A maker of plasma deposition chambers needs a heated susceptor pedestal for 300 mm wafers, supplied as a spare at 200 a year. It stands on the chamber's lift, carries and heats one wafer, and is the earthed electrode under the showerhead. It meets silane, oxygen plasma and NF3 cleaning plasma. Room air fills the lift below it. The chamber needs one temperature signal for control and a separate one for its cut-out. Technicians must be able to change sensors and seals from the lift side.

| Fixed neighbour | Interface |
|---|---|
| Lift face, flat, 145 mm across | 232 mm below the wafer; 52 mm opening; six M5 screws and two 6 mm dowels on a 100 mm circle; two 4 mm water ports 77 mm apart |
| Floating sockets in the opening | two for 6 mm power pins, 24 mm apart; one for a 6 mm earth pin, which must connect first |
| Three lift pins | 3.2 mm, hanging by 4.4 mm heads, on a 183 mm circle |
| Ceramic edge ring | rests 4 mm below the wafer, out to 340 mm diameter; four radial keys for 5 mm slots |

| Target | Limit |
|---|---|
| Seat temperature | up to 400 °C |
| Heating from 20 to 400 °C, in vacuum | 30 min |
| Spread over the seat at 400 °C | 6 °C |
| Seat hidden under a wafer 0.8 mm off centre | 20 to 400 °C |
| Supply | 208 V, 25 A breaker |
| Lift face, with 1 l/min of water at 20 °C and 4 bar | 70 °C |
| Chamber base pressure | 0.001 mbar |
| Helium leak | 1e-9 mbar l/s |
| Seat parallel to lift face, cold | 0.1 mm |
| Air gap, live parts to earth | at least 3 mm |
| Cold insulation at 500 V | at least 100 megohms |
| Mass | 11 kg |
| Diameter, hot | 385 mm |
| Wafer and edge ring | 15 N |

---

**What 400 °C in vacuum asks for**

The 15 N load is small. Heat and the one bar between room air and vacuum decide this design. The edge ring needs support to 340 mm, so I make the plate 344 mm across. Its faces and rim are about 0.22 m². At 400 °C and a net emissivity of 0.75 they radiate 0.75 × 11.6 kW/m² × 0.22 m² ≈ 1.9 kW.

I choose a 4 kW heater, which draws 4,000 / 208 = 19.2 A. Half that power would leave nothing for warming up.

Aluminium 6061 suits the plate because it conducts well and stands up to fluorine. A stainless plate of the same size would weigh about 22 kg. Thinned to meet the mass limit it would be about 13 mm thick, with a tenth of the conductivity. Ceramic would allow more heat than the brief asks for, at the price of sintering and a brittle stem joint. The aluminium plate is 32 mm thick and is turned and milled, which suits 200 a year.

**Getting the heat into the plate**

The heater is a bought tubular element, 8.05 mm across with a 316L sheath. It comes bent and sealed, since filling and swaging are a specialist's trade. Its heated length is 1.59 m, so the sheath gives off 4,000 W / (π × 0.805 × 159 cm²) ≈ 9.9 W/cm². That is high enough for contact with the plate to matter.

I could sandwich the element between two plates brazed over their whole faces. Every lift pin hole would then cross the joint and add a leak path, and the element would go through the brazing furnace. Instead I mill an 8 mm groove from below into a one-piece plate. The element is pressed onto the groove's round floor. A fluted strip of soft 1050 aluminium is pressed in behind it, and a 6061 cap is electron-beam welded over both. The price is about 3.4 m of vacuum seam, but all of it is open to inspection until the stem goes on.

The groove opens into the stem, so it holds air. Steel grows less than aluminium, and the fit may open by about 0.012 mm a side when hot. Through air at 0.05 W/mK that costs 99,000 × 0.000012 / 0.05 ≈ 24 °C. In vacuum, a stretch of sheath that lost contact could only radiate, and would need more than 900 °C to shed its heat. The air pushes the cap outward with 0.1 MPa × 14 mm = 1.4 N per mm of length. Two seams 4 mm deep carry that at about 0.18 MPa.

The element runs in arcs at radii of 46, 75 and 142 mm. The outer one feeds the rim, and the inner ones make up for what the stem draws. A ring between radii of about 81 and 102 mm would run its cap into the lift pin holes. As laid out, 6 mm of metal remains between cap seat and hole.

**The wafer's side**

The plate grows 3.3 mm across and the wafer only 0.4 mm. A 295.5 mm seat would reach 298.3 mm when hot. The smallest wafer, 299.8 mm cold and 300.2 mm hot, would hide it when 0.8 mm off centre, except at the wafer's notch. That may be 1.25 mm deep, and up to about 1.1 mm of seat edge would show. I therefore turn the seat to 293 mm. Its hot radius is 147.9 mm, inside the notch's 150.1 − 1.25 − 0.8 = 148.05 mm. The price is a wafer rim that overhangs by 2.3 mm and runs a little cooler. The seat has a dish 220 mm across and 0.03 mm deep, so the wafer bears on the flat band round it and cannot rock on its middle.

The edge ring lies on a ledge 4 mm down. Four radial slots, 5 mm wide and 16 mm long, keep it centred while the plate grows under it. The lift pin guides are 3.5 mm holes with 4.5 mm mouths that take the heads below the seat. A 6 mm relief from below leaves only about 16 mm of close guide.

**A stem that holds air and wastes little heat**

A bolted stem would need a seal beside a 400 °C plate, where no rubber lasts. I weld an aluminium stem to the plate instead. Aluminium conducts freely, so I turn the 60 × 50 mm tube down to 54 mm between thick welding ends. With its ends counted, this acts like 150 mm of waist: 170 W/mK × 327 mm² × 350 K / 0.15 m ≈ 130 W. The full wall would pass about 290 W. The hoop stress in the 2 mm wall is 0.1 × 25 / 2 = 1.25 MPa, which suits metal that welding and heat have softened.

**The cooled foot**

The foot is a 6061 ring, 130 mm across and 25 mm thick. Water runs both ways round a 6 mm channel between the two ports. At 1 l/min, 130 W warms it by about 2 °C.

A screwed channel cover would need two O-rings. Only about 16 mm of radius lies between the inner guard groove and the bolt holes. The channel, two 2.7 mm grooves and 3 mm screws would use 14.4 mm of that and leave almost nothing for the walls. I braze the cover in.

A 3 mm FKM O-ring in a 2.3 mm gland seals the vacuum, squeezed 23% when the metal faces meet. Air inside it lifts the foot with 0.1 MPa × π/4 × 123² ≈ 1.2 kN, or 200 N a bolt. Bolts, water ports and contacts all lie inside this seal. If a port weeps, a second O-ring guards the contacts, and a vee on the bolt circle leads the water to the lift's holes.

**Current and temperature signals**

The element's unheated tails run down the stem into the foot, so there are no loose leads. Each ends in a silver-plated copper contact inside a PEEK shroud. The shroud leaves 1 mm of end room, since tails and stem grow by different amounts. The power pins stand out 36 mm and the earth pin 42 mm, so earth connects first.

Two bought type K probes slide up stainless guide tubes into wells that end 5 mm below the seat. They are 239 mm long free and 235 mm fitted, which uses half of their 8 mm spring travel. Probes, contacts, plug and O-rings all come out from below.

**Order of work**

1. Press in the element and filler, weld the cap, stress-relieve, and face the underside.
2. Separately, braze the cover into the foot, age it and pressure-test it.
3. Screw in the probe guides, weld on the stem and relieve again. Finish the seat while the stem still fits the lathe spindle, then mill the slots and ream the pin guides.
4. Weld on the foot, then cut its face, O-ring grooves, bolt holes and dowel holes true to the seat in one clamping.
5. Leak-test, hard anodise to 50 µm with the foot face masked bare for earth and RF return, wash and bake.
6. Fit dowels, contacts, earth pin, probes, plug and O-rings.

**Check against the brief**

| Target | Verdict |
|---|---|
| 400 °C | power is enough: about 2 kW lost, 4 kW fitted; long-term creep to be tested |
| Heating in 30 min | met by calculation: 8 kg × 980 × 380 ≈ 3.0 MJ, about 25 min even with the final loss throughout |
| Spread of 6 °C | to be tested; estimate 4 to 5 °C |
| Seat hidden, wafer 0.8 mm off | met, with about 0.1 mm to spare at the deepest notch of the smallest wafer at 400 °C, and more when cold |
| Supply | met, 19.2 A on a 25 A breaker |
| Lift face 70 °C | to be tested; estimate under 60 °C |
| Base pressure, helium leak | to be tested on each unit |
| Parallel within 0.1 mm | foot cut to 0.05 mm; to be measured |
| Air gap 3 mm | met, nearly 5 mm, from contact to plug screw |
| Insulation | to be tested after anodising and baking |
| Mass | met, about 9.4 kg of the 11 kg allowed |
| Hot diameter | met, 347.3 mm against 385 mm |
| 15 N load | met: even all at the rim, it bends the stem's waist with only 15 × 172 / 4,100 ≈ 0.6 MPa; creep belongs to the 400 °C test |
| Fixed interfaces, 232 mm height | met: 32 + 175 + 25 mm |
| Two signals, service from below | met |

Some weak spots remain. The element cannot be replaced. The stem's fillet crosses the cap's seams at four places, which need the most care in the leak test. The anodising will craze at 400 °C and is only a wear coat. Whether the process can bear particles from its cracks is still to be asked of the buyer; if not, the plate must stay bare. The probes sit near the stem, and I expect the seat's mean to be 0.5 to 2.5 °C above their reading. The element's bedding must be proved by sectioning a first article.

design.py (build123d, millimetres) builds the pieces and their assembly, and ends with product, the parts list, where each made piece names the folder of its shop programs. Its other words: bodies: what moves as one, the first standing still; joins: how the copies of a body hold; after: joints that move first; cables: drawn only; order: each copy with the way it comes from, and how far; stands: false if it is held, hung or bolted down; mounted: what a wall, door or bench holds; part_of: the larger machine; carries: the load of its use; yearly: how many are made in a year; spec: the ratings, loads, sizes and flows of such a product; harnesses: wires and cables with their ends, holds and runs, cut to length; tolerances: datums, sizes and fits that matter, by piece.

FILE: design.py
"""Heated susceptor pedestal for 300 mm wafers in a plasma CVD chamber."""

from math import asin, atan, cos, degrees, hypot, radians, sin, sqrt, tan

from build123d import *


# Heights count from the plate's underside toward the wafer.
EDGE, SEAL_EDGE = 0.5, 0.2
UP = (Align.CENTER, Align.CENTER, Align.MIN)
DOWN = (Align.CENTER, Align.CENTER, Align.MAX)
UNDERSIDE = Plane((0, 0, 0), x_dir=(1, 0, 0), z_dir=(0, 0, -1))

# Plate
PLATE_D = 344
PLATE_T = 32
SEAT_D = 293  # wafer chuck for plasma: 7 under a SEMI M1 wafer of 300 when cold, 4.6 under it at 400 C, for its notch
SEAT_H, SEAT_R, ROOT_R = 4, 0.5, 1.5
LEDGE_Z = PLATE_T - SEAT_H
DISH_D, DISH_DEPTH = 220, 0.03
SLOTS, SLOT_W, SLOT_L, SLOT_DEPTH, SLOT_EDGE = 4, 5, 16, 4, 0.3
LIFT_PINS, LIFT_CIRCLE, LIFT_START, LIFT_MOUTH = 3, 183, 180, 4.5
LIFT_D, HEAD_DEPTH, HEAD_CONE = 3.5, 1.5, 118  # each lift pin hangs by its head, below the seat
RELIEF_D, RELIEF_DEPTH = 6, 14  # under each lift pin guide

# Tubular element: three rings joined by U-turns, closer near the stem, which draws heat
HEATER_D, HEATER_Z = 8, PLATE_T / 2  # its groove is as wide, and has a round floor
SHEATH_D = HEATER_D + 0.05  # ordered at the top of its rolling tolerance, so it is tight in the groove
INNER_R, MIDDLE_R, OUTER_R = 46, 75, 142
BEND_R, LINK = 12, 27  # the tightest bend, and the straight between two bends
TAIL_X, TAIL_Y = 3, 12
TAILS = [(TAIL_X, TAIL_Y), (TAIL_X, -TAIL_Y)]
INNER_TURN, OUTER_TURN = (MIDDLE_R - INNER_R) / 2, (OUTER_R - MIDDLE_R) / 2


def ring_end(centre_r, bend_r):
    """Degrees from the x axis at which a ring ends, so that the bend after it stays TAIL_Y off that axis."""
    return degrees(asin((TAIL_Y + bend_r) / hypot(centre_r, LINK)) + atan(LINK / centre_r))


INNER_FROM = ring_end(INNER_R - BEND_R, BEND_R)
MIDDLE_FROM = 180 - ring_end(INNER_R + INNER_TURN, INNER_TURN)
OUTER_FROM = ring_end(MIDDLE_R + OUTER_TURN, OUTER_TURN)
WAY_OUT = [  # radius, and degrees to the left
    (BEND_R, 90 + INNER_FROM),
    (INNER_R, MIDDLE_FROM - INNER_FROM),
    (INNER_TURN, -180),
    (MIDDLE_R, OUTER_FROM - MIDDLE_FROM),
    (OUTER_TURN, 180),
]
BENDS = [*WAY_OUT, (OUTER_R, 360 - 2 * OUTER_FROM), *reversed(WAY_OUT)]
STRAIGHT_FROM = TAIL_X + BEND_R
STRAIGHT_TO = sqrt((INNER_R - BEND_R)**2 + LINK**2 - (TAIL_Y + BEND_R)**2)

# Behind the element, the groove is shut by a pressed-in filler and a welded cap. Both end inside the stem, in air.
GROOVE_FROM, CAP_FROM, FILLER_FROM = TAIL_X - 1, STRAIGHT_FROM + 1, STRAIGHT_FROM + 4.5
FILLER_W, FILLER_T = HEATER_D + 0.08, 10  # a press fit
CAP_SEAT_W, CAP_W, CAP_T = 14, 13.9, 4

# Stem: a boss of the plate centres its upper end, and its own spigot the lower
STEM_D, WAIST_D, STEM_BORE, STEM_L = 60, 54, 50, 175
WELD_END, WAIST_TAPER = 12, 8
REGISTER_D, BOSS_H = 52, 2
SOCKET_D, SOCKET_DEPTH, SPIGOT_L = 56, 3, 2.5
BOSS_D, SPIGOT_D = REGISTER_D - 0.15, SOCKET_D - 0.15

# Base ring; depths count from the foot face
BASE_D, BASE_T = 130, 25
FOOT_Z = -STEM_L - BASE_T
RECESS_D, RECESS_DEPTH, PLAY = 52, 10, 0.5  # tails, guides and contacts slide with this play as the stem grows
GUARD_D, GUARD_W, GUARD_DEPTH, GUARD_RING, GUARD_CORD = 59, 2.7, 1.5, 55, 2  # face seal, O-ring to DIN 3771
CHANNEL_D, CHANNEL_W, CHANNEL_DEPTH = 77, 6, 15  # cooling water
COVER_SEAT_W, COVER_W, COVER_T = 12.4, 12, 4.5
PORT_D, PORT_SEAT_DEPTH, PORT_RING, PORT_CORD = 4, 1.15, 5, 1.5  # face seal, O-ring to DIN 3771
PORT_SEAT_D, UNDERCUT = 8.15, 14  # its floor, and degrees of the dovetails that keep O-rings in
PORT_MOUTH = PORT_SEAT_D - 2 * PORT_SEAT_DEPTH * tan(radians(UNDERCUT))
PORTS = [(0, CHANNEL_D / 2), (0, -CHANNEL_D / 2)]
BOLTS, BOLT_CIRCLE, BOLT_START = 6, 100, 30
BOLT_D, BOLT_THREAD, BOLT_CORE, BOLT_DRILLED = 5, 11, 4.2, 14  # M5
WEEP_DEPTH = 1.2  # a vee on the bolt circle: it drains through the lift's bolt and dowel holes
GLAND_D, GLAND_W, GLAND_DEPTH, FOOT_RING, FOOT_CORD = 116.5, 6.5, 2.3, 118, 3  # face seal, O-ring to DIN 3771

# Dowels, ISO 2338: they enter the lift's hole and slot one way round only
DOWEL_D, DOWEL_L, DOWEL_HOLE, DOWEL_DEPTH, DOWEL_ANGLES = 6, 24, 5.98, 15, (10, 170)
DOWELS = [(BOLT_CIRCLE / 2 * cos(radians(a)), BOLT_CIRCLE / 2 * sin(radians(a))) for a in DOWEL_ANGLES]

# The element's unheated tails end in the cooled foot, and their pins stand out of it
SHEATH_END, SHEATH_BORE, SEAL_D, SEAL_L, SEAL_SPIGOT = 12, 6.4, 7.5, 10, 6
COLD_PIN_D, COLD_PIN_L = 3.5, 15
SEAL_Z = FOOT_Z + SHEATH_END
# The weld of cold pin and coil keeps 12.7 from any bend: it lies midway on the straight before the inner ring
COLD_L = HEATER_Z - BEND_R - SEAL_Z + STRAIGHT_TO - STRAIGHT_FROM + BEND_R * radians(180 + INNER_FROM) + LINK / 2

# Contacts: round 6 mm plug pins for the chamber's socket, which goes on from below once the foot is bolted down.
# The earth pin meets first. Lengths count outward from the foot face.
PIN_D, PIN_NOSE, POWER_TIP, EARTH_TIP = 6, 1.5, 36, 42
BARREL_D, BARREL_FROM, BARREL_TO, BARREL_BORE, BARREL_DEPTH = 10, 1, 17, 3.6, 14
SET_SCREWS, SET_SCREW_L = (4.5, 9.5), 3
EARTH_AT, HEX_AF, STUD_D, STUD_L, NECK_D, NECK_L = (19, 0), 10, 6, 12, 4.6, 2  # M6
WASHER_D, WASHER_T = 9.9, 1.6  # DIN 7980
EARTH_SEAT = RECESS_DEPTH - WASHER_T

# Plug: a foot in the recess, and a shroud round each contact
PLUG_W, SHROUD_D, SHROUD_L, SHROUD_FLOOR = 17, 15, 20, 2
SCREW_X, SCREW_L, SCREW_HOLE = 4.5, 16, 3.4
SCREW_D, SCREW_THREAD, SCREW_CORE, SCREW_DRILLED = 3, 7, 2.5, 8.5  # M3, for the set screws too
SCREWS = [(TAIL_X + SCREW_X, 0), (TAIL_X - SCREW_X, 0)]

# Two thermocouples, each in a guide tube that is screwed into the plate under its well
PROBES = [(-14, 10), (-14, -10)]
WELL_D, WELL_Z, WELL_MOUTH, WELL_CONE = 3.2, PLATE_T - 5, 7, 60
GUIDE_D, GUIDE_BORE, GUIDE_OUT, GUIDE_AF, GUIDE_FLATS = 12, 6, 8, 11, 7
GUIDE_THREAD, GUIDE_STUD, GUIDE_NECK = 10, 10, 8.6  # M10 x 1
GUIDE_TAPPED, GUIDE_CORE, GUIDE_DRILLED = 12, 9, 15
PROBE_D, PROBE_NECK = 3, 45
PROBE_THREAD, PROBE_THREAD_L, PROBE_TAPPED, PROBE_CORE, PROBE_DRILLED = 8, 8, 10, 7, 14  # M8 x 1
PROBE_Z = FOOT_Z - GUIDE_OUT
GUIDE_L = -BOSS_H - PROBE_Z
PROBE_L = WELL_Z - PROBE_Z  # as fitted
PROBE_FREE = PROBE_L + 4  # as bought: screwing it home takes up half of its spring's travel

LEAN = atan((PLATE_D - BASE_D) / 2 / -FOOT_Z)
ROLL = -79
POSE = Pos(0, 0, PLATE_D / 2 * cos(LEAN) - EDGE * sin(LEAN)) * Rot(X=90 - degrees(LEAN)) * Rot(Z=ROLL)


def heater_path(x, left=0):
    """The element's way through the plate, from x on one straight to x on the other, or a line to its left."""
    with BuildLine(mode=Mode.PRIVATE) as path:
        run = Line((x, TAIL_Y + left), (STRAIGHT_TO, TAIL_Y + left))
        for n, (radius, angle) in enumerate(BENDS):
            if n:
                run = Line(run @ 1, run @ 1 + (run % 1) * LINK)
            run = JernArc(run @ 1, run % 1, radius - left if angle > 0 else radius + left, angle)
        Line(run @ 1, (x, -TAIL_Y - left))
    return path.wire()


def tail_path(y):
    """From a seal up the stem, and round the bend into the plate."""
    with BuildLine(mode=Mode.PRIVATE) as path:
        rise = Line((TAIL_X, y, SEAL_Z - HEATER_Z), (TAIL_X, y, -BEND_R))
        TangentArc(rise @ 1, (STRAIGHT_FROM, y, 0), tangent=rise % 1)
    return path.wire()


def across_heater(x):
    """The plane square to the element on its first straight, with y toward the wafer."""
    return Plane((x, TAIL_Y, 0), x_dir=(0, 1, 0), z_dir=(1, 0, 0))


def heater_groove():
    """The room for element and filler: upright walls, a round floor and round ends."""
    with BuildPart(mode=Mode.PRIVATE) as groove:
        with BuildSketch(across_heater(GROOVE_FROM)) as section:
            Circle(HEATER_D / 2)
            Rectangle(HEATER_D, HEATER_Z + BOSS_H, align=(Align.CENTER, Align.MAX))
        sweep(path=heater_path(GROOVE_FROM))
        half = split(section.sketch, Plane.XZ.offset(-TAIL_Y), Keep.BOTTOM, mode=Mode.PRIVATE)
        end = revolve(half, Axis((GROOVE_FROM, TAIL_Y, 0), (0, 0, 1)), 180)
        mirror(end, Plane.XZ)
    return Pos(0, 0, HEATER_Z) * groove.part


def strip(x, width):
    """A strip that follows the element, with round ends about x."""
    with BuildSketch(mode=Mode.PRIVATE) as sketch:
        with BuildLine():
            for side in (1, -1):
                add(heater_path(x, side * width / 2))
                CenterArc((x, side * TAIL_Y), width / 2, 90, 180)
        make_face()
    return sketch.sketch


def ring(outside, inside):
    with BuildSketch(mode=Mode.PRIVATE) as sketch:
        Circle(outside / 2)
        Circle(inside / 2, mode=Mode.SUBTRACT)
    return sketch.sketch


def make_plate():
    with BuildPart() as plate:
        with BuildSketch(Plane.XZ) as section:
            Polygon((0, 0), (PLATE_D / 2, 0), (PLATE_D / 2, LEDGE_Z), (SEAT_D / 2, LEDGE_Z),
                    (SEAT_D / 2, PLATE_T), (0, PLATE_T), align=None)
            chamfer(section.vertices().group_by(Axis.X)[-1], EDGE)
            fillet(section.vertices().sort_by_distance((SEAT_D / 2, PLATE_T))[0], SEAT_R)
            fillet(section.vertices().sort_by_distance((SEAT_D / 2, LEDGE_Z))[0], ROOT_R)
        revolve(axis=Axis.Z)
        # The dish is as deep as the wafer sags: the wafer bears on the flat band round it
        with Locations((0, 0, PLATE_T)):
            Cone(DISH_D / 2 - DISH_DEPTH, DISH_D / 2, DISH_DEPTH, align=DOWN, mode=Mode.SUBTRACT)
        # Slots for the keys of the chamber's edge ring
        with BuildSketch(Plane.XY.offset(LEDGE_Z)):
            with PolarLocations(PLATE_D / 2, SLOTS):
                SlotOverall(2 * SLOT_L, SLOT_W)
        extrude(amount=-SLOT_DEPTH, mode=Mode.SUBTRACT)
        lips = plate.edges().filter_by_position(Axis.Z, LEDGE_Z - 0.01, LEDGE_Z + 0.01)
        chamfer(lips.filter_by(lambda edge: edge.length < SLOT_L), SLOT_EDGE)
        # Lift pin guides, with the seats of the pins' heads
        with Locations((0, 0, PLATE_T - HEAD_DEPTH)), PolarLocations(LIFT_CIRCLE / 2, LIFT_PINS, LIFT_START):
            CounterSinkHole(LIFT_D / 2, LIFT_MOUTH / 2, PLATE_T, HEAD_CONE)
        # Underside: reliefs of the lift pin guides, the stem's boss, the cap's seat and the heater groove
        with Locations(UNDERSIDE), PolarLocations(LIFT_CIRCLE / 2, LIFT_PINS, LIFT_START):
            CounterSinkHole(RELIEF_D / 2, RELIEF_D / 2 + EDGE, RELIEF_DEPTH, 90)
        Cylinder(BOSS_D / 2, BOSS_H, align=DOWN)
        with BuildSketch(Plane.XY.offset(CAP_T)):
            add(strip(GROOVE_FROM, CAP_SEAT_W))
        extrude(amount=-CAP_T - BOSS_H, mode=Mode.SUBTRACT)
        add(heater_groove(), mode=Mode.SUBTRACT)
        # A lead-in for element and filler
        ledge = plate.faces().filter_by(Plane.XY).filter_by_position(Axis.Z, CAP_T - 0.01, CAP_T + 0.01)[0]
        chamfer(ledge.inner_wires()[0].edges(), EDGE)
        # Threads for the probe guides, and the thermocouple wells
        with Locations(UNDERSIDE.offset(BOSS_H)), Locations(*PROBES):
            CounterBoreHole(GUIDE_CORE / 2, GUIDE_THREAD / 2, GUIDE_TAPPED, GUIDE_DRILLED)
        with Locations(UNDERSIDE.offset(BOSS_H - GUIDE_DRILLED)), Locations(*PROBES):
            CounterSinkHole(WELL_D / 2, WELL_MOUTH / 2, WELL_Z + BOSS_H - GUIDE_DRILLED, WELL_CONE)
    return plate.part


def make_groove_filler():
    with BuildPart() as filler:
        with BuildSketch(Plane.XY.offset(CAP_T - HEATER_Z)):
            add(strip(FILLER_FROM, FILLER_W))
        extrude(amount=FILLER_T)
        # Its flute bears on a third of the sheath, and the groove's floor on half
        with BuildSketch(across_heater(STRAIGHT_FROM)):
            Circle(HEATER_D / 2)
        sweep(path=heater_path(STRAIGHT_FROM), mode=Mode.SUBTRACT)
    return filler.part


def make_groove_cap():
    with BuildPart() as cap:
        with BuildSketch(Plane.XY.offset(CAP_T)):
            add(strip(CAP_FROM, CAP_W))
        extrude(amount=-CAP_T - BOSS_H)
        # Faced with the plate after welding: its ends stay as part of the boss
        extrude(ring(PLATE_D, BOSS_D), -BOSS_H, mode=Mode.SUBTRACT)
    return cap.part


def make_heater_sheath():
    # Coil and compacted magnesia lie inside
    path = Wire(tail_path(TAIL_Y).edges() + heater_path(STRAIGHT_FROM).edges() + tail_path(-TAIL_Y).edges())
    with BuildPart() as sheath:
        with BuildSketch(Plane((TAIL_X, TAIL_Y, SEAL_Z - HEATER_Z))):
            Circle(SHEATH_D / 2)
        sweep(path=path)
        with Locations(*[(x, y, SEAL_Z - HEATER_Z) for x, y in TAILS]):
            Cylinder(SHEATH_BORE / 2, SEAL_SPIGOT, align=UP, mode=Mode.SUBTRACT)
    return sheath.part


def make_end_seal():
    # Alumina, hard-brazed to sheath and cold pin: hermetic, and it bears the stress relief
    with BuildPart() as seal:
        Cylinder(SEAL_D / 2, SEAL_L, align=DOWN)
        chamfer(seal.edges().sort_by(Axis.Z)[0], EDGE)
        Cylinder(SHEATH_BORE / 2, SEAL_SPIGOT, align=UP)
        Hole(COLD_PIN_D / 2)
    return seal.part


def make_cold_pin():
    # Only its end, which passes through the seal
    with BuildPart() as pin:
        Cylinder(COLD_PIN_D / 2, SEAL_SPIGOT + SEAL_L + COLD_PIN_L, align=DOWN)
    return pin.part


def make_probe_guide():
    with BuildPart() as guide:
        Cylinder(GUIDE_D / 2, GUIDE_L, align=UP)
        with Locations((0, 0, GUIDE_L)):
            Cylinder(GUIDE_NECK / 2, NECK_L, align=UP)
        with Locations((0, 0, GUIDE_L + NECK_L)):
            Cylinder(GUIDE_THREAD / 2, GUIDE_STUD - NECK_L, align=UP)
        chamfer(guide.edges().sort_by(Axis.Z)[-1], (GUIDE_THREAD - GUIDE_NECK) / 2)
        with Locations(UNDERSIDE.offset(-PROBE_DRILLED)):
            CounterSinkHole(GUIDE_BORE / 2, PROBE_CORE / 2, counter_sink_angle=118)
        Cylinder(PROBE_THREAD / 2, PROBE_TAPPED, align=UP, mode=Mode.SUBTRACT)
        # Flats, by which it is tightened, and held while the probe is changed
        with GridLocations(0, GUIDE_AF + GUIDE_D, 1, 2):
            Box(GUIDE_D, GUIDE_D, GUIDE_FLATS, align=UP, mode=Mode.SUBTRACT)
    return guide.part


def make_stem():
    with BuildPart() as stem:
        Cylinder(STEM_D / 2, STEM_L, align=UP)
        Cylinder(SPIGOT_D / 2, SPIGOT_L, align=DOWN)
        chamfer(stem.edges().sort_by(Axis.Z)[0], EDGE)
        Hole(STEM_BORE / 2)
        with Locations((0, 0, STEM_L)):
            CounterSinkHole(REGISTER_D / 2, REGISTER_D / 2 + EDGE, SOCKET_DEPTH, 90)
        # The thin waist keeps the plate's heat from the foot
        with BuildSketch(Plane.XZ):
            Polygon((STEM_D / 2, WELD_END), (STEM_D / 2, STEM_L - WELD_END),
                    (WAIST_D / 2, STEM_L - WELD_END - WAIST_TAPER), (WAIST_D / 2, WELD_END + WAIST_TAPER), align=None)
        revolve(axis=Axis.Z, mode=Mode.SUBTRACT)
    return stem.part


def make_base_ring():
    with BuildPart() as base:
        Cylinder(BASE_D / 2, BASE_T, align=UP)
        with Locations((0, 0, BASE_T)):
            Hole(SOCKET_D / 2, SOCKET_DEPTH)
        # From the middle outward: recess, guard ring, water channel and its cover's seat, vacuum seal
        Cylinder(RECESS_D / 2, RECESS_DEPTH, align=UP, mode=Mode.SUBTRACT)
        for d, width, depth in ((GUARD_D, GUARD_W, GUARD_DEPTH), (CHANNEL_D, CHANNEL_W, CHANNEL_DEPTH),
                                (CHANNEL_D, COVER_SEAT_W, COVER_T), (GLAND_D, GLAND_W, GLAND_DEPTH)):
            extrude(ring(d + width, d - width), depth, mode=Mode.SUBTRACT)
        # The vacuum seal lies against the gland's outer wall, where the air pushes it, under a lip
        with BuildSketch(Plane.XZ), Locations(((GLAND_D + GLAND_W) / 2, 0)):
            Polygon((0, 0), (GLAND_DEPTH * tan(radians(UNDERCUT)), GLAND_DEPTH), (0, GLAND_DEPTH), align=None)
        revolve(axis=Axis.Z, mode=Mode.SUBTRACT)
        rims = base.edges().filter_by(GeomType.CIRCLE).group_by(Axis.Z)
        recess, *_, outside = rims[0].sort_by(SortBy.RADIUS)
        chamfer([recess, outside, *rims[-1]], EDGE)
        chamfer(base.edges().group_by(Axis.Z)[0].sort_by(SortBy.RADIUS)[1:-1], SEAL_EDGE)
        # Weep groove
        with BuildSketch(Plane.XZ), Locations((BOLT_CIRCLE / 2, 0)):
            RegularPolygon(WEEP_DEPTH, 4)
        revolve(axis=Axis.Z, mode=Mode.SUBTRACT)
        # The web between socket and recess steadies tails and guides
        with Locations(*TAILS):
            Hole((HEATER_D + PLAY) / 2)
        with Locations(*PROBES):
            Hole((GUIDE_D + PLAY) / 2)
        with Locations(*DOWELS), Locations(UNDERSIDE):
            CounterSinkHole(DOWEL_HOLE / 2, DOWEL_D / 2 + SEAL_EDGE, DOWEL_DEPTH + 2, 90)
        # Tapped holes for the lift's bolts, the earth pin and the plug
        with Locations(UNDERSIDE), PolarLocations(BOLT_CIRCLE / 2, BOLTS, BOLT_START):
            CounterSinkHole(BOLT_D / 2, BOLT_D / 2 + SEAL_EDGE, BOLT_THREAD, 90)
            Hole(BOLT_CORE / 2, BOLT_DRILLED)
        with Locations(EARTH_AT):
            Hole(STUD_D / 2)
        with Locations(UNDERSIDE.offset(-RECESS_DEPTH)), Locations(*SCREWS):
            Hole(SCREW_D / 2, SCREW_THREAD)
            Hole(SCREW_CORE / 2, SCREW_DRILLED)
    return base.part


def make_channel_cover():
    with BuildPart() as cover:
        extrude(ring(CHANNEL_D + COVER_W, CHANNEL_D - COVER_W), COVER_T)
        with Locations(*PORTS):
            Hole(PORT_D / 2)
            Cone(PORT_MOUTH / 2, PORT_SEAT_D / 2, PORT_SEAT_DEPTH, align=UP, mode=Mode.SUBTRACT)
        chamfer(cover.edges().group_by(Axis.Z)[0], SEAL_EDGE)
    return cover.part


def make_plug():
    with BuildPart() as plug:
        with BuildSketch():
            SlotCenterToCenter(2 * TAIL_Y, PLUG_W, rotation=90)
        extrude(amount=RECESS_DEPTH)
        with GridLocations(0, 2 * TAIL_Y, 1, 2):
            Cylinder(SHROUD_D / 2, SHROUD_L, align=DOWN)
            with Locations((0, 0, RECESS_DEPTH)):
                CounterBoreHole((PIN_D + PLAY) / 2, (BARREL_D + PLAY) / 2, RECESS_DEPTH + SHROUD_L - SHROUD_FLOOR)
        with GridLocations(2 * SCREW_X, 0, 2, 1):
            Hole(SCREW_HOLE / 2)
    return plug.part


def make_power_contact():
    with BuildPart() as contact:
        with Locations((0, 0, -BARREL_FROM)):
            Cylinder(PIN_D / 2, POWER_TIP - BARREL_FROM, align=DOWN)
            Cylinder(BARREL_D / 2, BARREL_TO - BARREL_FROM, align=DOWN)
            Hole(BARREL_BORE / 2, BARREL_DEPTH)
        fillet(contact.edges().sort_by(Axis.Z)[0], PIN_NOSE)
        # Two set screws press the cold pin against the bore
        with Locations(*[(0, 0, -z) for z in SET_SCREWS]):
            Cylinder(SCREW_D / 2, BARREL_D, rotation=(0, 90, 0), align=UP, mode=Mode.SUBTRACT)
    return contact.part


def make_earth_pin():
    with BuildPart() as pin:
        Cylinder(PIN_D / 2, EARTH_SEAT + EARTH_TIP, align=DOWN)
        fillet(pin.edges().sort_by(Axis.Z)[0], PIN_NOSE)
        with BuildSketch():
            RegularPolygon(HEX_AF / 2, 6, major_radius=False)
        extrude(amount=-EARTH_SEAT - SHROUD_L)
        Cylinder(STUD_D / 2, STUD_L, align=UP)
        chamfer(pin.edges().sort_by(Axis.Z)[-1], (STUD_D - NECK_D) / 2)
        extrude(ring(STUD_D, NECK_D), NECK_L, mode=Mode.SUBTRACT)
    return pin.part


def make_earth_washer():
    with BuildPart() as washer:
        extrude(ring(WASHER_D, WASHER_D - 2 * WASHER_T), WASHER_T)
        with Locations((WASHER_D / 2, 0, WASHER_T / 2)):
            Box(WASHER_D / 2, 0.3, 4 * WASHER_T, rotation=(30, 0, 0), mode=Mode.SUBTRACT)
    return washer.part


def make_thermocouple():
    with BuildPart() as probe:
        Cylinder(PROBE_D / 2, PROBE_L, align=UP)
        Cylinder(PROBE_THREAD / 2, PROBE_THREAD_L, align=UP)
        with BuildSketch():
            RegularPolygon(HEX_AF / 2, 6, major_radius=False)
        extrude(amount=-4)
        Cylinder(2.2, PROBE_NECK, align=DOWN)
    return probe.part


def make_plug_screw():
    with BuildPart() as screw:
        Cylinder(SCREW_D / 2, SCREW_L, align=DOWN)
        Cylinder(2.75, 3, align=UP)
        with BuildSketch(Plane.XY.offset(3)):
            RegularPolygon(1.25, 6, major_radius=False)
        extrude(amount=-1.6, mode=Mode.SUBTRACT)
    return screw.part


def make_contact_screw():
    with BuildPart() as screw:
        Cylinder(SCREW_D / 2, SET_SCREW_L, align=DOWN)
        chamfer(screw.edges().sort_by(Axis.Z)[0], 0.35)
        with BuildSketch():
            RegularPolygon(0.75, 6, major_radius=False)
        extrude(amount=-1.2, mode=Mode.SUBTRACT)
    return screw.part


def make_dowel():
    with BuildPart() as dowel:
        Cylinder(DOWEL_D / 2, DOWEL_L, align=UP)
        chamfer(dowel.edges().filter_by(GeomType.CIRCLE), 0.8)
    return dowel.part


def o_ring(bore, cord):
    with BuildPart() as seal:
        Torus((bore + cord) / 2, cord / 2)
    return seal.part


def make_foot_o_ring():
    return o_ring(FOOT_RING, FOOT_CORD)


def make_guard_o_ring():
    # It keeps stray water from the contacts. As fitted: the inner wall stretches it by 2%
    return o_ring(GUARD_D - GUARD_W, GUARD_CORD)


def make_water_o_ring():
    return o_ring(PORT_RING, PORT_CORD)


def place(x, y, z):
    return POSE * Pos(x, y, z)


def at(x, y, z):
    return list(place(x, y, z).position)


def way(x, y, z):
    return list(place(x, y, z).position - POSE.position)


if __name__ == "__main__":
    cold_pin, end_seal, contact = make_cold_pin(), make_end_seal(), make_power_contact()
    guide, probe, dowel = make_probe_guide(), make_thermocouple(), make_dowel()
    screw, set_screw, water_ring = make_plug_screw(), make_contact_screw(), make_water_o_ring()
    on_pin = Pos(COLD_PIN_D / 2 + SET_SCREW_L, 0, 0) * Rot(Y=90)
    assembly = Compound(children=[
        place(0, 0, 0) * make_plate(),  # Plate-1
        place(0, 0, HEATER_Z) * make_heater_sheath(),  # Heater sheath-1
        *[place(x, y, SEAL_Z) * end_seal for x, y in TAILS],  # End seal
        *[place(x, y, SEAL_Z + SEAL_SPIGOT) * cold_pin for x, y in TAILS],  # Cold pin
        place(0, 0, HEATER_Z) * make_groove_filler(),  # Groove filler-1
        place(0, 0, 0) * make_groove_cap(),  # Groove cap-1
        *[place(x, y, PROBE_Z) * guide for x, y in PROBES],  # Probe guide
        place(0, 0, -STEM_L) * make_stem(),  # Stem-1
        place(0, 0, FOOT_Z) * make_base_ring(),  # Base ring-1
        place(0, 0, FOOT_Z) * make_channel_cover(),  # Channel cover-1
        *[place(x, y, FOOT_Z + DOWEL_DEPTH - DOWEL_L) * dowel for x, y in DOWELS],  # Dowel
        *[place(x, y, FOOT_Z) * contact for x, y in TAILS],  # Power contact
        *[place(x, y, FOOT_Z - z) * on_pin * set_screw for x, y in TAILS for z in SET_SCREWS],  # Contact screw
        place(*EARTH_AT, FOOT_Z + EARTH_SEAT) * make_earth_washer(),  # Earth washer-1
        place(*EARTH_AT, FOOT_Z + EARTH_SEAT) * make_earth_pin(),  # Earth pin-1
        place(TAIL_X, 0, FOOT_Z) * make_plug(),  # Plug-1
        *[place(x, y, FOOT_Z) * Rot(X=180) * screw for x, y in SCREWS],  # Plug screw
        *[place(x, y, PROBE_Z) * probe for x, y in PROBES],  # Thermocouple
        place(0, 0, FOOT_Z + GLAND_DEPTH - FOOT_CORD / 2) * make_foot_o_ring(),  # Foot O-ring-1
        place(0, 0, FOOT_Z + GUARD_DEPTH - GUARD_CORD / 2) * make_guard_o_ring(),  # Guard O-ring-1
        *[place(x, y, FOOT_Z + PORT_SEAT_DEPTH - PORT_CORD / 2) * water_ring for x, y in PORTS],  # Water O-ring
    ])

TO_FOOT, TO_WAFER, SIDEWAYS = way(0, 0, -1), way(0, 0, 1), way(1, 0, 0)
ANODISED = "#625f5d hard anodised aluminium"
IN_VACUUM = ["Plate-1", "Groove cap-1", "Stem-1", "Base ring-1", "Foot O-ring-1"]
# It comes filled, rolled, bent and sealed. All of its heated length lies under the filler.
ELEMENT = (f"tubular heating element 208 V 4000 W, {HEATER_D} mm, formed, 316L sheath, cold ends {COLD_L:.0f} long, "
           "hermetic ceramic-to-metal terminals")

product = {
    "name": "Heated susceptor pedestal for 300 mm wafers",
    "yearly": 200,
    "part_of": "plasma CVD chamber",
    "stands": False,
    "mounted": ["Base ring-1"],  # in use, bolted upright to the chamber's lift
    "carries": [{"on": ["Plate-1"], "newtons": 15, "way": TO_FOOT}],  # wafer and edge ring
    "pieces": {
        # Plate, cap and stem start as T6, and soften in welding, stress relief and use
        "Plate": {"folder": "plate", "material": "aluminium 6061-T6", "finish": ANODISED,
                  "threads": [{"male": False, "d": GUIDE_THREAD, "pitch": 1,
                               "from": [x, y, -BOSS_H], "to": [x, y, GUIDE_TAPPED - BOSS_H]} for x, y in PROBES]},
        "Heater sheath": {"bought": ELEMENT, "material": "stainless steel 316L", "finish": "stainless", "grams": 520},
        "End seal": {"bought": ELEMENT, "material": "ceramic Al2O3", "finish": "white ceramic", "grams": 2},
        "Cold pin": {"bought": ELEMENT, "material": "nickel alloy 200", "finish": "nickel", "grams": 1.3},
        "Groove filler": {"folder": "groove_filler", "material": "aluminium 1050-H14", "finish": "aluminium"},
        "Groove cap": {"folder": "groove_cap", "material": "aluminium 6061-T6", "finish": ANODISED},
        "Probe guide": {"folder": "probe_guide", "material": "stainless steel 304", "finish": "stainless",
                        "threads": [{"male": True, "d": GUIDE_THREAD, "pitch": 1,
                                     "from": [0, 0, GUIDE_L + NECK_L], "to": [0, 0, GUIDE_L + GUIDE_STUD]}]},
        "Stem": {"folder": "stem", "material": "aluminium 6061-T6", "finish": ANODISED},
        # The foot face is masked and stays bare, for the seals, the earth and the RF return
        "Base ring": {"folder": "base_ring", "material": "aluminium 6061-T6", "finish": ANODISED,
                      "threads": [{"male": False, "d": STUD_D, "pitch": 1,
                                   "from": [*EARTH_AT, RECESS_DEPTH], "to": [*EARTH_AT, BASE_T - SOCKET_DEPTH]}]},
        "Channel cover": {"folder": "channel_cover", "material": "aluminium 6061-T6", "finish": "aluminium"},
        "Plug": {"folder": "plug", "material": "PEEK", "finish": "#b9a888 plastic"},
        "Power contact": {"folder": "power_contact", "material": "copper CuCr1Zr", "finish": "silver"},
        "Earth pin": {"folder": "earth_pin", "material": "brass C360", "finish": "nickel",
                      "threads": [{"male": True, "d": STUD_D, "pitch": 1, "from": [0, 0, NECK_L], "to": [0, 0, STUD_L]}]},
        "Thermocouple": {"bought": f"temperature probe K, ungrounded, {PROBE_D} x {PROBE_FREE} free, spring-loaded "
                                   "with 8 mm travel, M8x1, cable, 800 C",
                         "material": "stainless steel", "finish": "stainless", "grams": 18,
                         "threads": [{"male": True, "d": PROBE_THREAD, "pitch": 1,
                                      "from": [0, 0, 0], "to": [0, 0, PROBE_THREAD_L]}]},
        "Plug screw": {"bought": f"ISO4762 M{SCREW_D}x{SCREW_L}", "finish": "stainless"},
        "Contact screw": {"bought": f"ISO4026 M{SCREW_D}x{SET_SCREW_L}", "finish": "stainless"},
        "Earth washer": {"bought": "spring lock washer M6, DIN 7980, square section, 6.1 x 9.9 x 1.6",
                         "material": "stainless steel", "finish": "stainless", "grams": 0.5},
        "Dowel": {"bought": f"ISO2338 {DOWEL_D}x{DOWEL_L}", "finish": "stainless"},
        "Foot O-ring": {"bought": f"ORING {FOOT_RING}x{FOOT_CORD}", "material": "rubber FKM", "finish": "black rubber"},
        "Guard O-ring": {"bought": f"ORING {GUARD_RING}x{GUARD_CORD}", "material": "rubber FKM", "finish": "black rubber"},
        "Water O-ring": {"bought": f"ORING {PORT_RING}x{PORT_CORD}", "material": "rubber FKM", "finish": "black rubber"},
    },
    "bodies": {"pedestal": ["Plate-1"]},
    "joins": [
        ["Heater sheath-1", "Plate-1", "press"],  # down to the groove's round floor
        ["Groove filler-1", "Plate-1", "press"],  # hard down on the element, level with the cap's ledges
        ["Groove cap-1", "Plate-1", "weld"],  # electron beam with 4047 wire, through the cap along both edges
        ["Channel cover-1", "Base ring-1", "braze"],  # in vacuum, with foil on both ledges
        ["Stem-1", "Plate-1", "weld"],  # preheated TIG fillet with 4043 rod, on the vacuum side
        ["Stem-1", "Groove cap-1", "weld"],  # the same fillet, where it crosses the cap and its seams
        ["Stem-1", "Base ring-1", "weld"],  # TIG fillet on the vacuum side
        *[[f"Dowel-{n}", "Base ring-1", "press"] for n in (1, 2)],
        ["Foot O-ring-1", "Base ring-1", "press"],  # 0.5% oversize, sprung under the gland's lip
        ["Guard O-ring-1", "Base ring-1", "press"],  # stretched onto its groove's inner wall
        *[[f"Water O-ring-{n}", "Channel cover-1", "press"] for n in (1, 2)],  # caught in a dovetail
    ],
    # The supply's 25 A breaker and its contactor belong to the chamber. One probe goes to its controller,
    # the other to its over-temperature cut-out. Only the start of each probe's own cable is drawn
    "harnesses": [
        {"name": f"Thermocouple cable {n}", "after": f"Thermocouple-{n}",
         "ends": {"probe": {"on": f"Thermocouple-{n}", "by": "lead", "out": TO_FOOT, "at": at(x, y, PROBE_Z - PROBE_NECK)},
                  "controller": {"by": "open", "at": [2 * y, 320, 2], "out": [0, -1, 0]}},
         "runs": [["probe", 110, "controller"]],
         "cables": [{"kind": "2x0.22 type K compensating cable", "d": 3.5, "from": "probe", "to": "controller",
                     "cores": [[f"{net}+", "1", "1", "green", 0], [f"{net}-", "2", "2", "white", 0]]}]}
        for n, net, (x, y) in zip((1, 2), ("CONTROL", "LIMIT"), PROBES)],
    "order": [
        {"group": "foot", "steps": [
            {"put": ["Base ring-1"]},
            {"put": ["Channel cover-1"], "from": TO_FOOT, "travel": 20},  # brazed, quenched, aged, and tried at 6 bar
        ]},
        {"put": ["Plate-1"]},
        {"put": ["Heater sheath-1", "End seal-1", "End seal-2", "Cold pin-1", "Cold pin-2"], "from": TO_FOOT, "travel": 40},
        {"put": ["Groove filler-1"], "from": TO_FOOT, "travel": 40},
        {"put": ["Groove cap-1"], "from": TO_FOOT, "travel": 40},
        # Welded and relieved; the underside is faced down to the boss, which takes the seams' crowns away
        {"put": ["Probe guide-1", "Probe guide-2"], "from": TO_FOOT, "travel": 30},
        {"put": ["Stem-1"], "from": TO_FOOT, "travel": 250},
        # Relieved; the seat is finished now, while the bunged stem still goes into the lathe's spindle
        {"put": ["@foot"], "from": TO_FOOT, "travel": 60},
        # The foot is finished true to the seat. A cup, bolted on it and sealed in the gland, serves for the helium
        # test and keeps the anodising bath out. Washed and baked dry, the element holds 100 megohms at 500 V.
        {"put": ["Dowel-1", "Dowel-2"], "from": TO_FOOT, "travel": 30},
        {"put": ["Power contact-1", "Power contact-2"], "from": TO_FOOT, "travel": 30},  # set to height with a gauge
        {"put": [f"Contact screw-{n}" for n in (1, 2, 3, 4)], "from": SIDEWAYS, "travel": 8},
        {"put": ["Earth washer-1"], "from": TO_FOOT, "travel": 30},
        {"put": ["Earth pin-1"], "from": TO_FOOT, "travel": 40},
        {"put": ["Thermocouple-1", "Thermocouple-2"], "from": TO_FOOT, "travel": 250},
        {"put": ["Plug-1"], "from": TO_FOOT, "travel": 70},
        {"put": ["Plug screw-1", "Plug screw-2"], "from": TO_FOOT, "travel": 60},
        {"put": ["Foot O-ring-1", "Guard O-ring-1", "Water O-ring-1", "Water O-ring-2"], "from": TO_FOOT, "travel": 70},
    ],
    # On the weldment, the foot face is parallel to the seat within 0.05, and the dowels lie within 0.1 of
    # their places to the plate's rim and lift pin guides.
    "tolerances": {
        "Plate": {"general": "ISO 2768-mK", "datums": [[(SEAT_D + DISH_D) / 4, 0, PLATE_T], [PLATE_D / 2, 0, HEATER_Z]],
                  "features": [{"at": [DISH_D / 4, 0, PLATE_T - DISH_DEPTH], "place": 0.02},
                               {"at": [SEAT_D / 2, 0, PLATE_T - SEAT_H / 2], "size": [-0.2, 0]},
                               {"at": [STRAIGHT_TO - 1, TAIL_Y, HEATER_Z + HEATER_D / 2], "size": [-0.04, 0.02]},
                               *[{"at": [STRAIGHT_TO - 1, TAIL_Y + width / 2, z], "place": 0.02}
                                 for width, z in ((CAP_SEAT_W, CAP_T / 2), (HEATER_D, HEATER_Z / 2))]]},
        "Groove filler": {"general": "ISO 2768-fH", "datums": [[-OUTER_R, 0, CAP_T - HEATER_Z]],
                          "features": [{"at": [STRAIGHT_TO - 1, TAIL_Y + FILLER_W / 2, -HEATER_D], "place": 0.02}]},
        "Groove cap": {"general": "ISO 2768-fH", "datums": [[-OUTER_R, 0, CAP_T]],
                       "features": [{"at": [STRAIGHT_TO - 1, TAIL_Y + CAP_W / 2, CAP_T / 2], "place": 0.02}]},
        "Base ring": {"general": "ISO 2768-mK", "datums": [[BASE_D / 2 - 2, 0, 0], [BASE_D / 2, 0, BASE_T / 2]],
                      "features": [{"at": [GLAND_D / 2, 0, GLAND_DEPTH], "place": 0.05, "ra": 0.8},
                                   {"at": [GUARD_D / 2, 0, GUARD_DEPTH], "place": 0.05, "ra": 1.6},
                                   *[{"at": [x, y, DOWEL_DEPTH / 2], "size": "H7", "position": 0.1} for x, y in DOWELS]]},
        "Channel cover": {"general": "ISO 2768-mK", "datums": [[CHANNEL_D / 2, 0, 0]],
                          "features": [{"at": [x + (PORT_RING + PORT_CORD) / 2, y, PORT_SEAT_DEPTH], "place": 0.05, "ra": 0.8}
                                       for x, y in PORTS]},
    },
    "spec": {
        "mates": [["Plate-1", "wafer chuck 300", at(0, 0, PLATE_T), TO_WAFER],
                  ["Base ring-1", f"PCD {BOLT_CIRCLE}", at(0, 0, FOOT_Z), TO_FOOT]],
        "wafer": 300, "vacuum": IN_VACUUM, "mbar": 0.001, "wetted": IN_VACUUM,  # the O-ring sees gas but no plasma
        "meets": ["SiH4", "O2 plasma", "NF3 plasma"], "range_c": [20, 400],
        "volts": 208, "watts": 4000, "grams": 9400,
        "hot": {"Plate-1": 400, "Heater sheath-1": 420},
        "flows": [{"of": "water", "bar": 4, "bore": PORT_D,
                   "in": at(*PORTS[0], FOOT_Z + COVER_T / 2), "out": at(*PORTS[1], FOOT_Z + COVER_T / 2)}],
        "loads": [{"in": "Stem-1", "bar": 1}],
    },
}
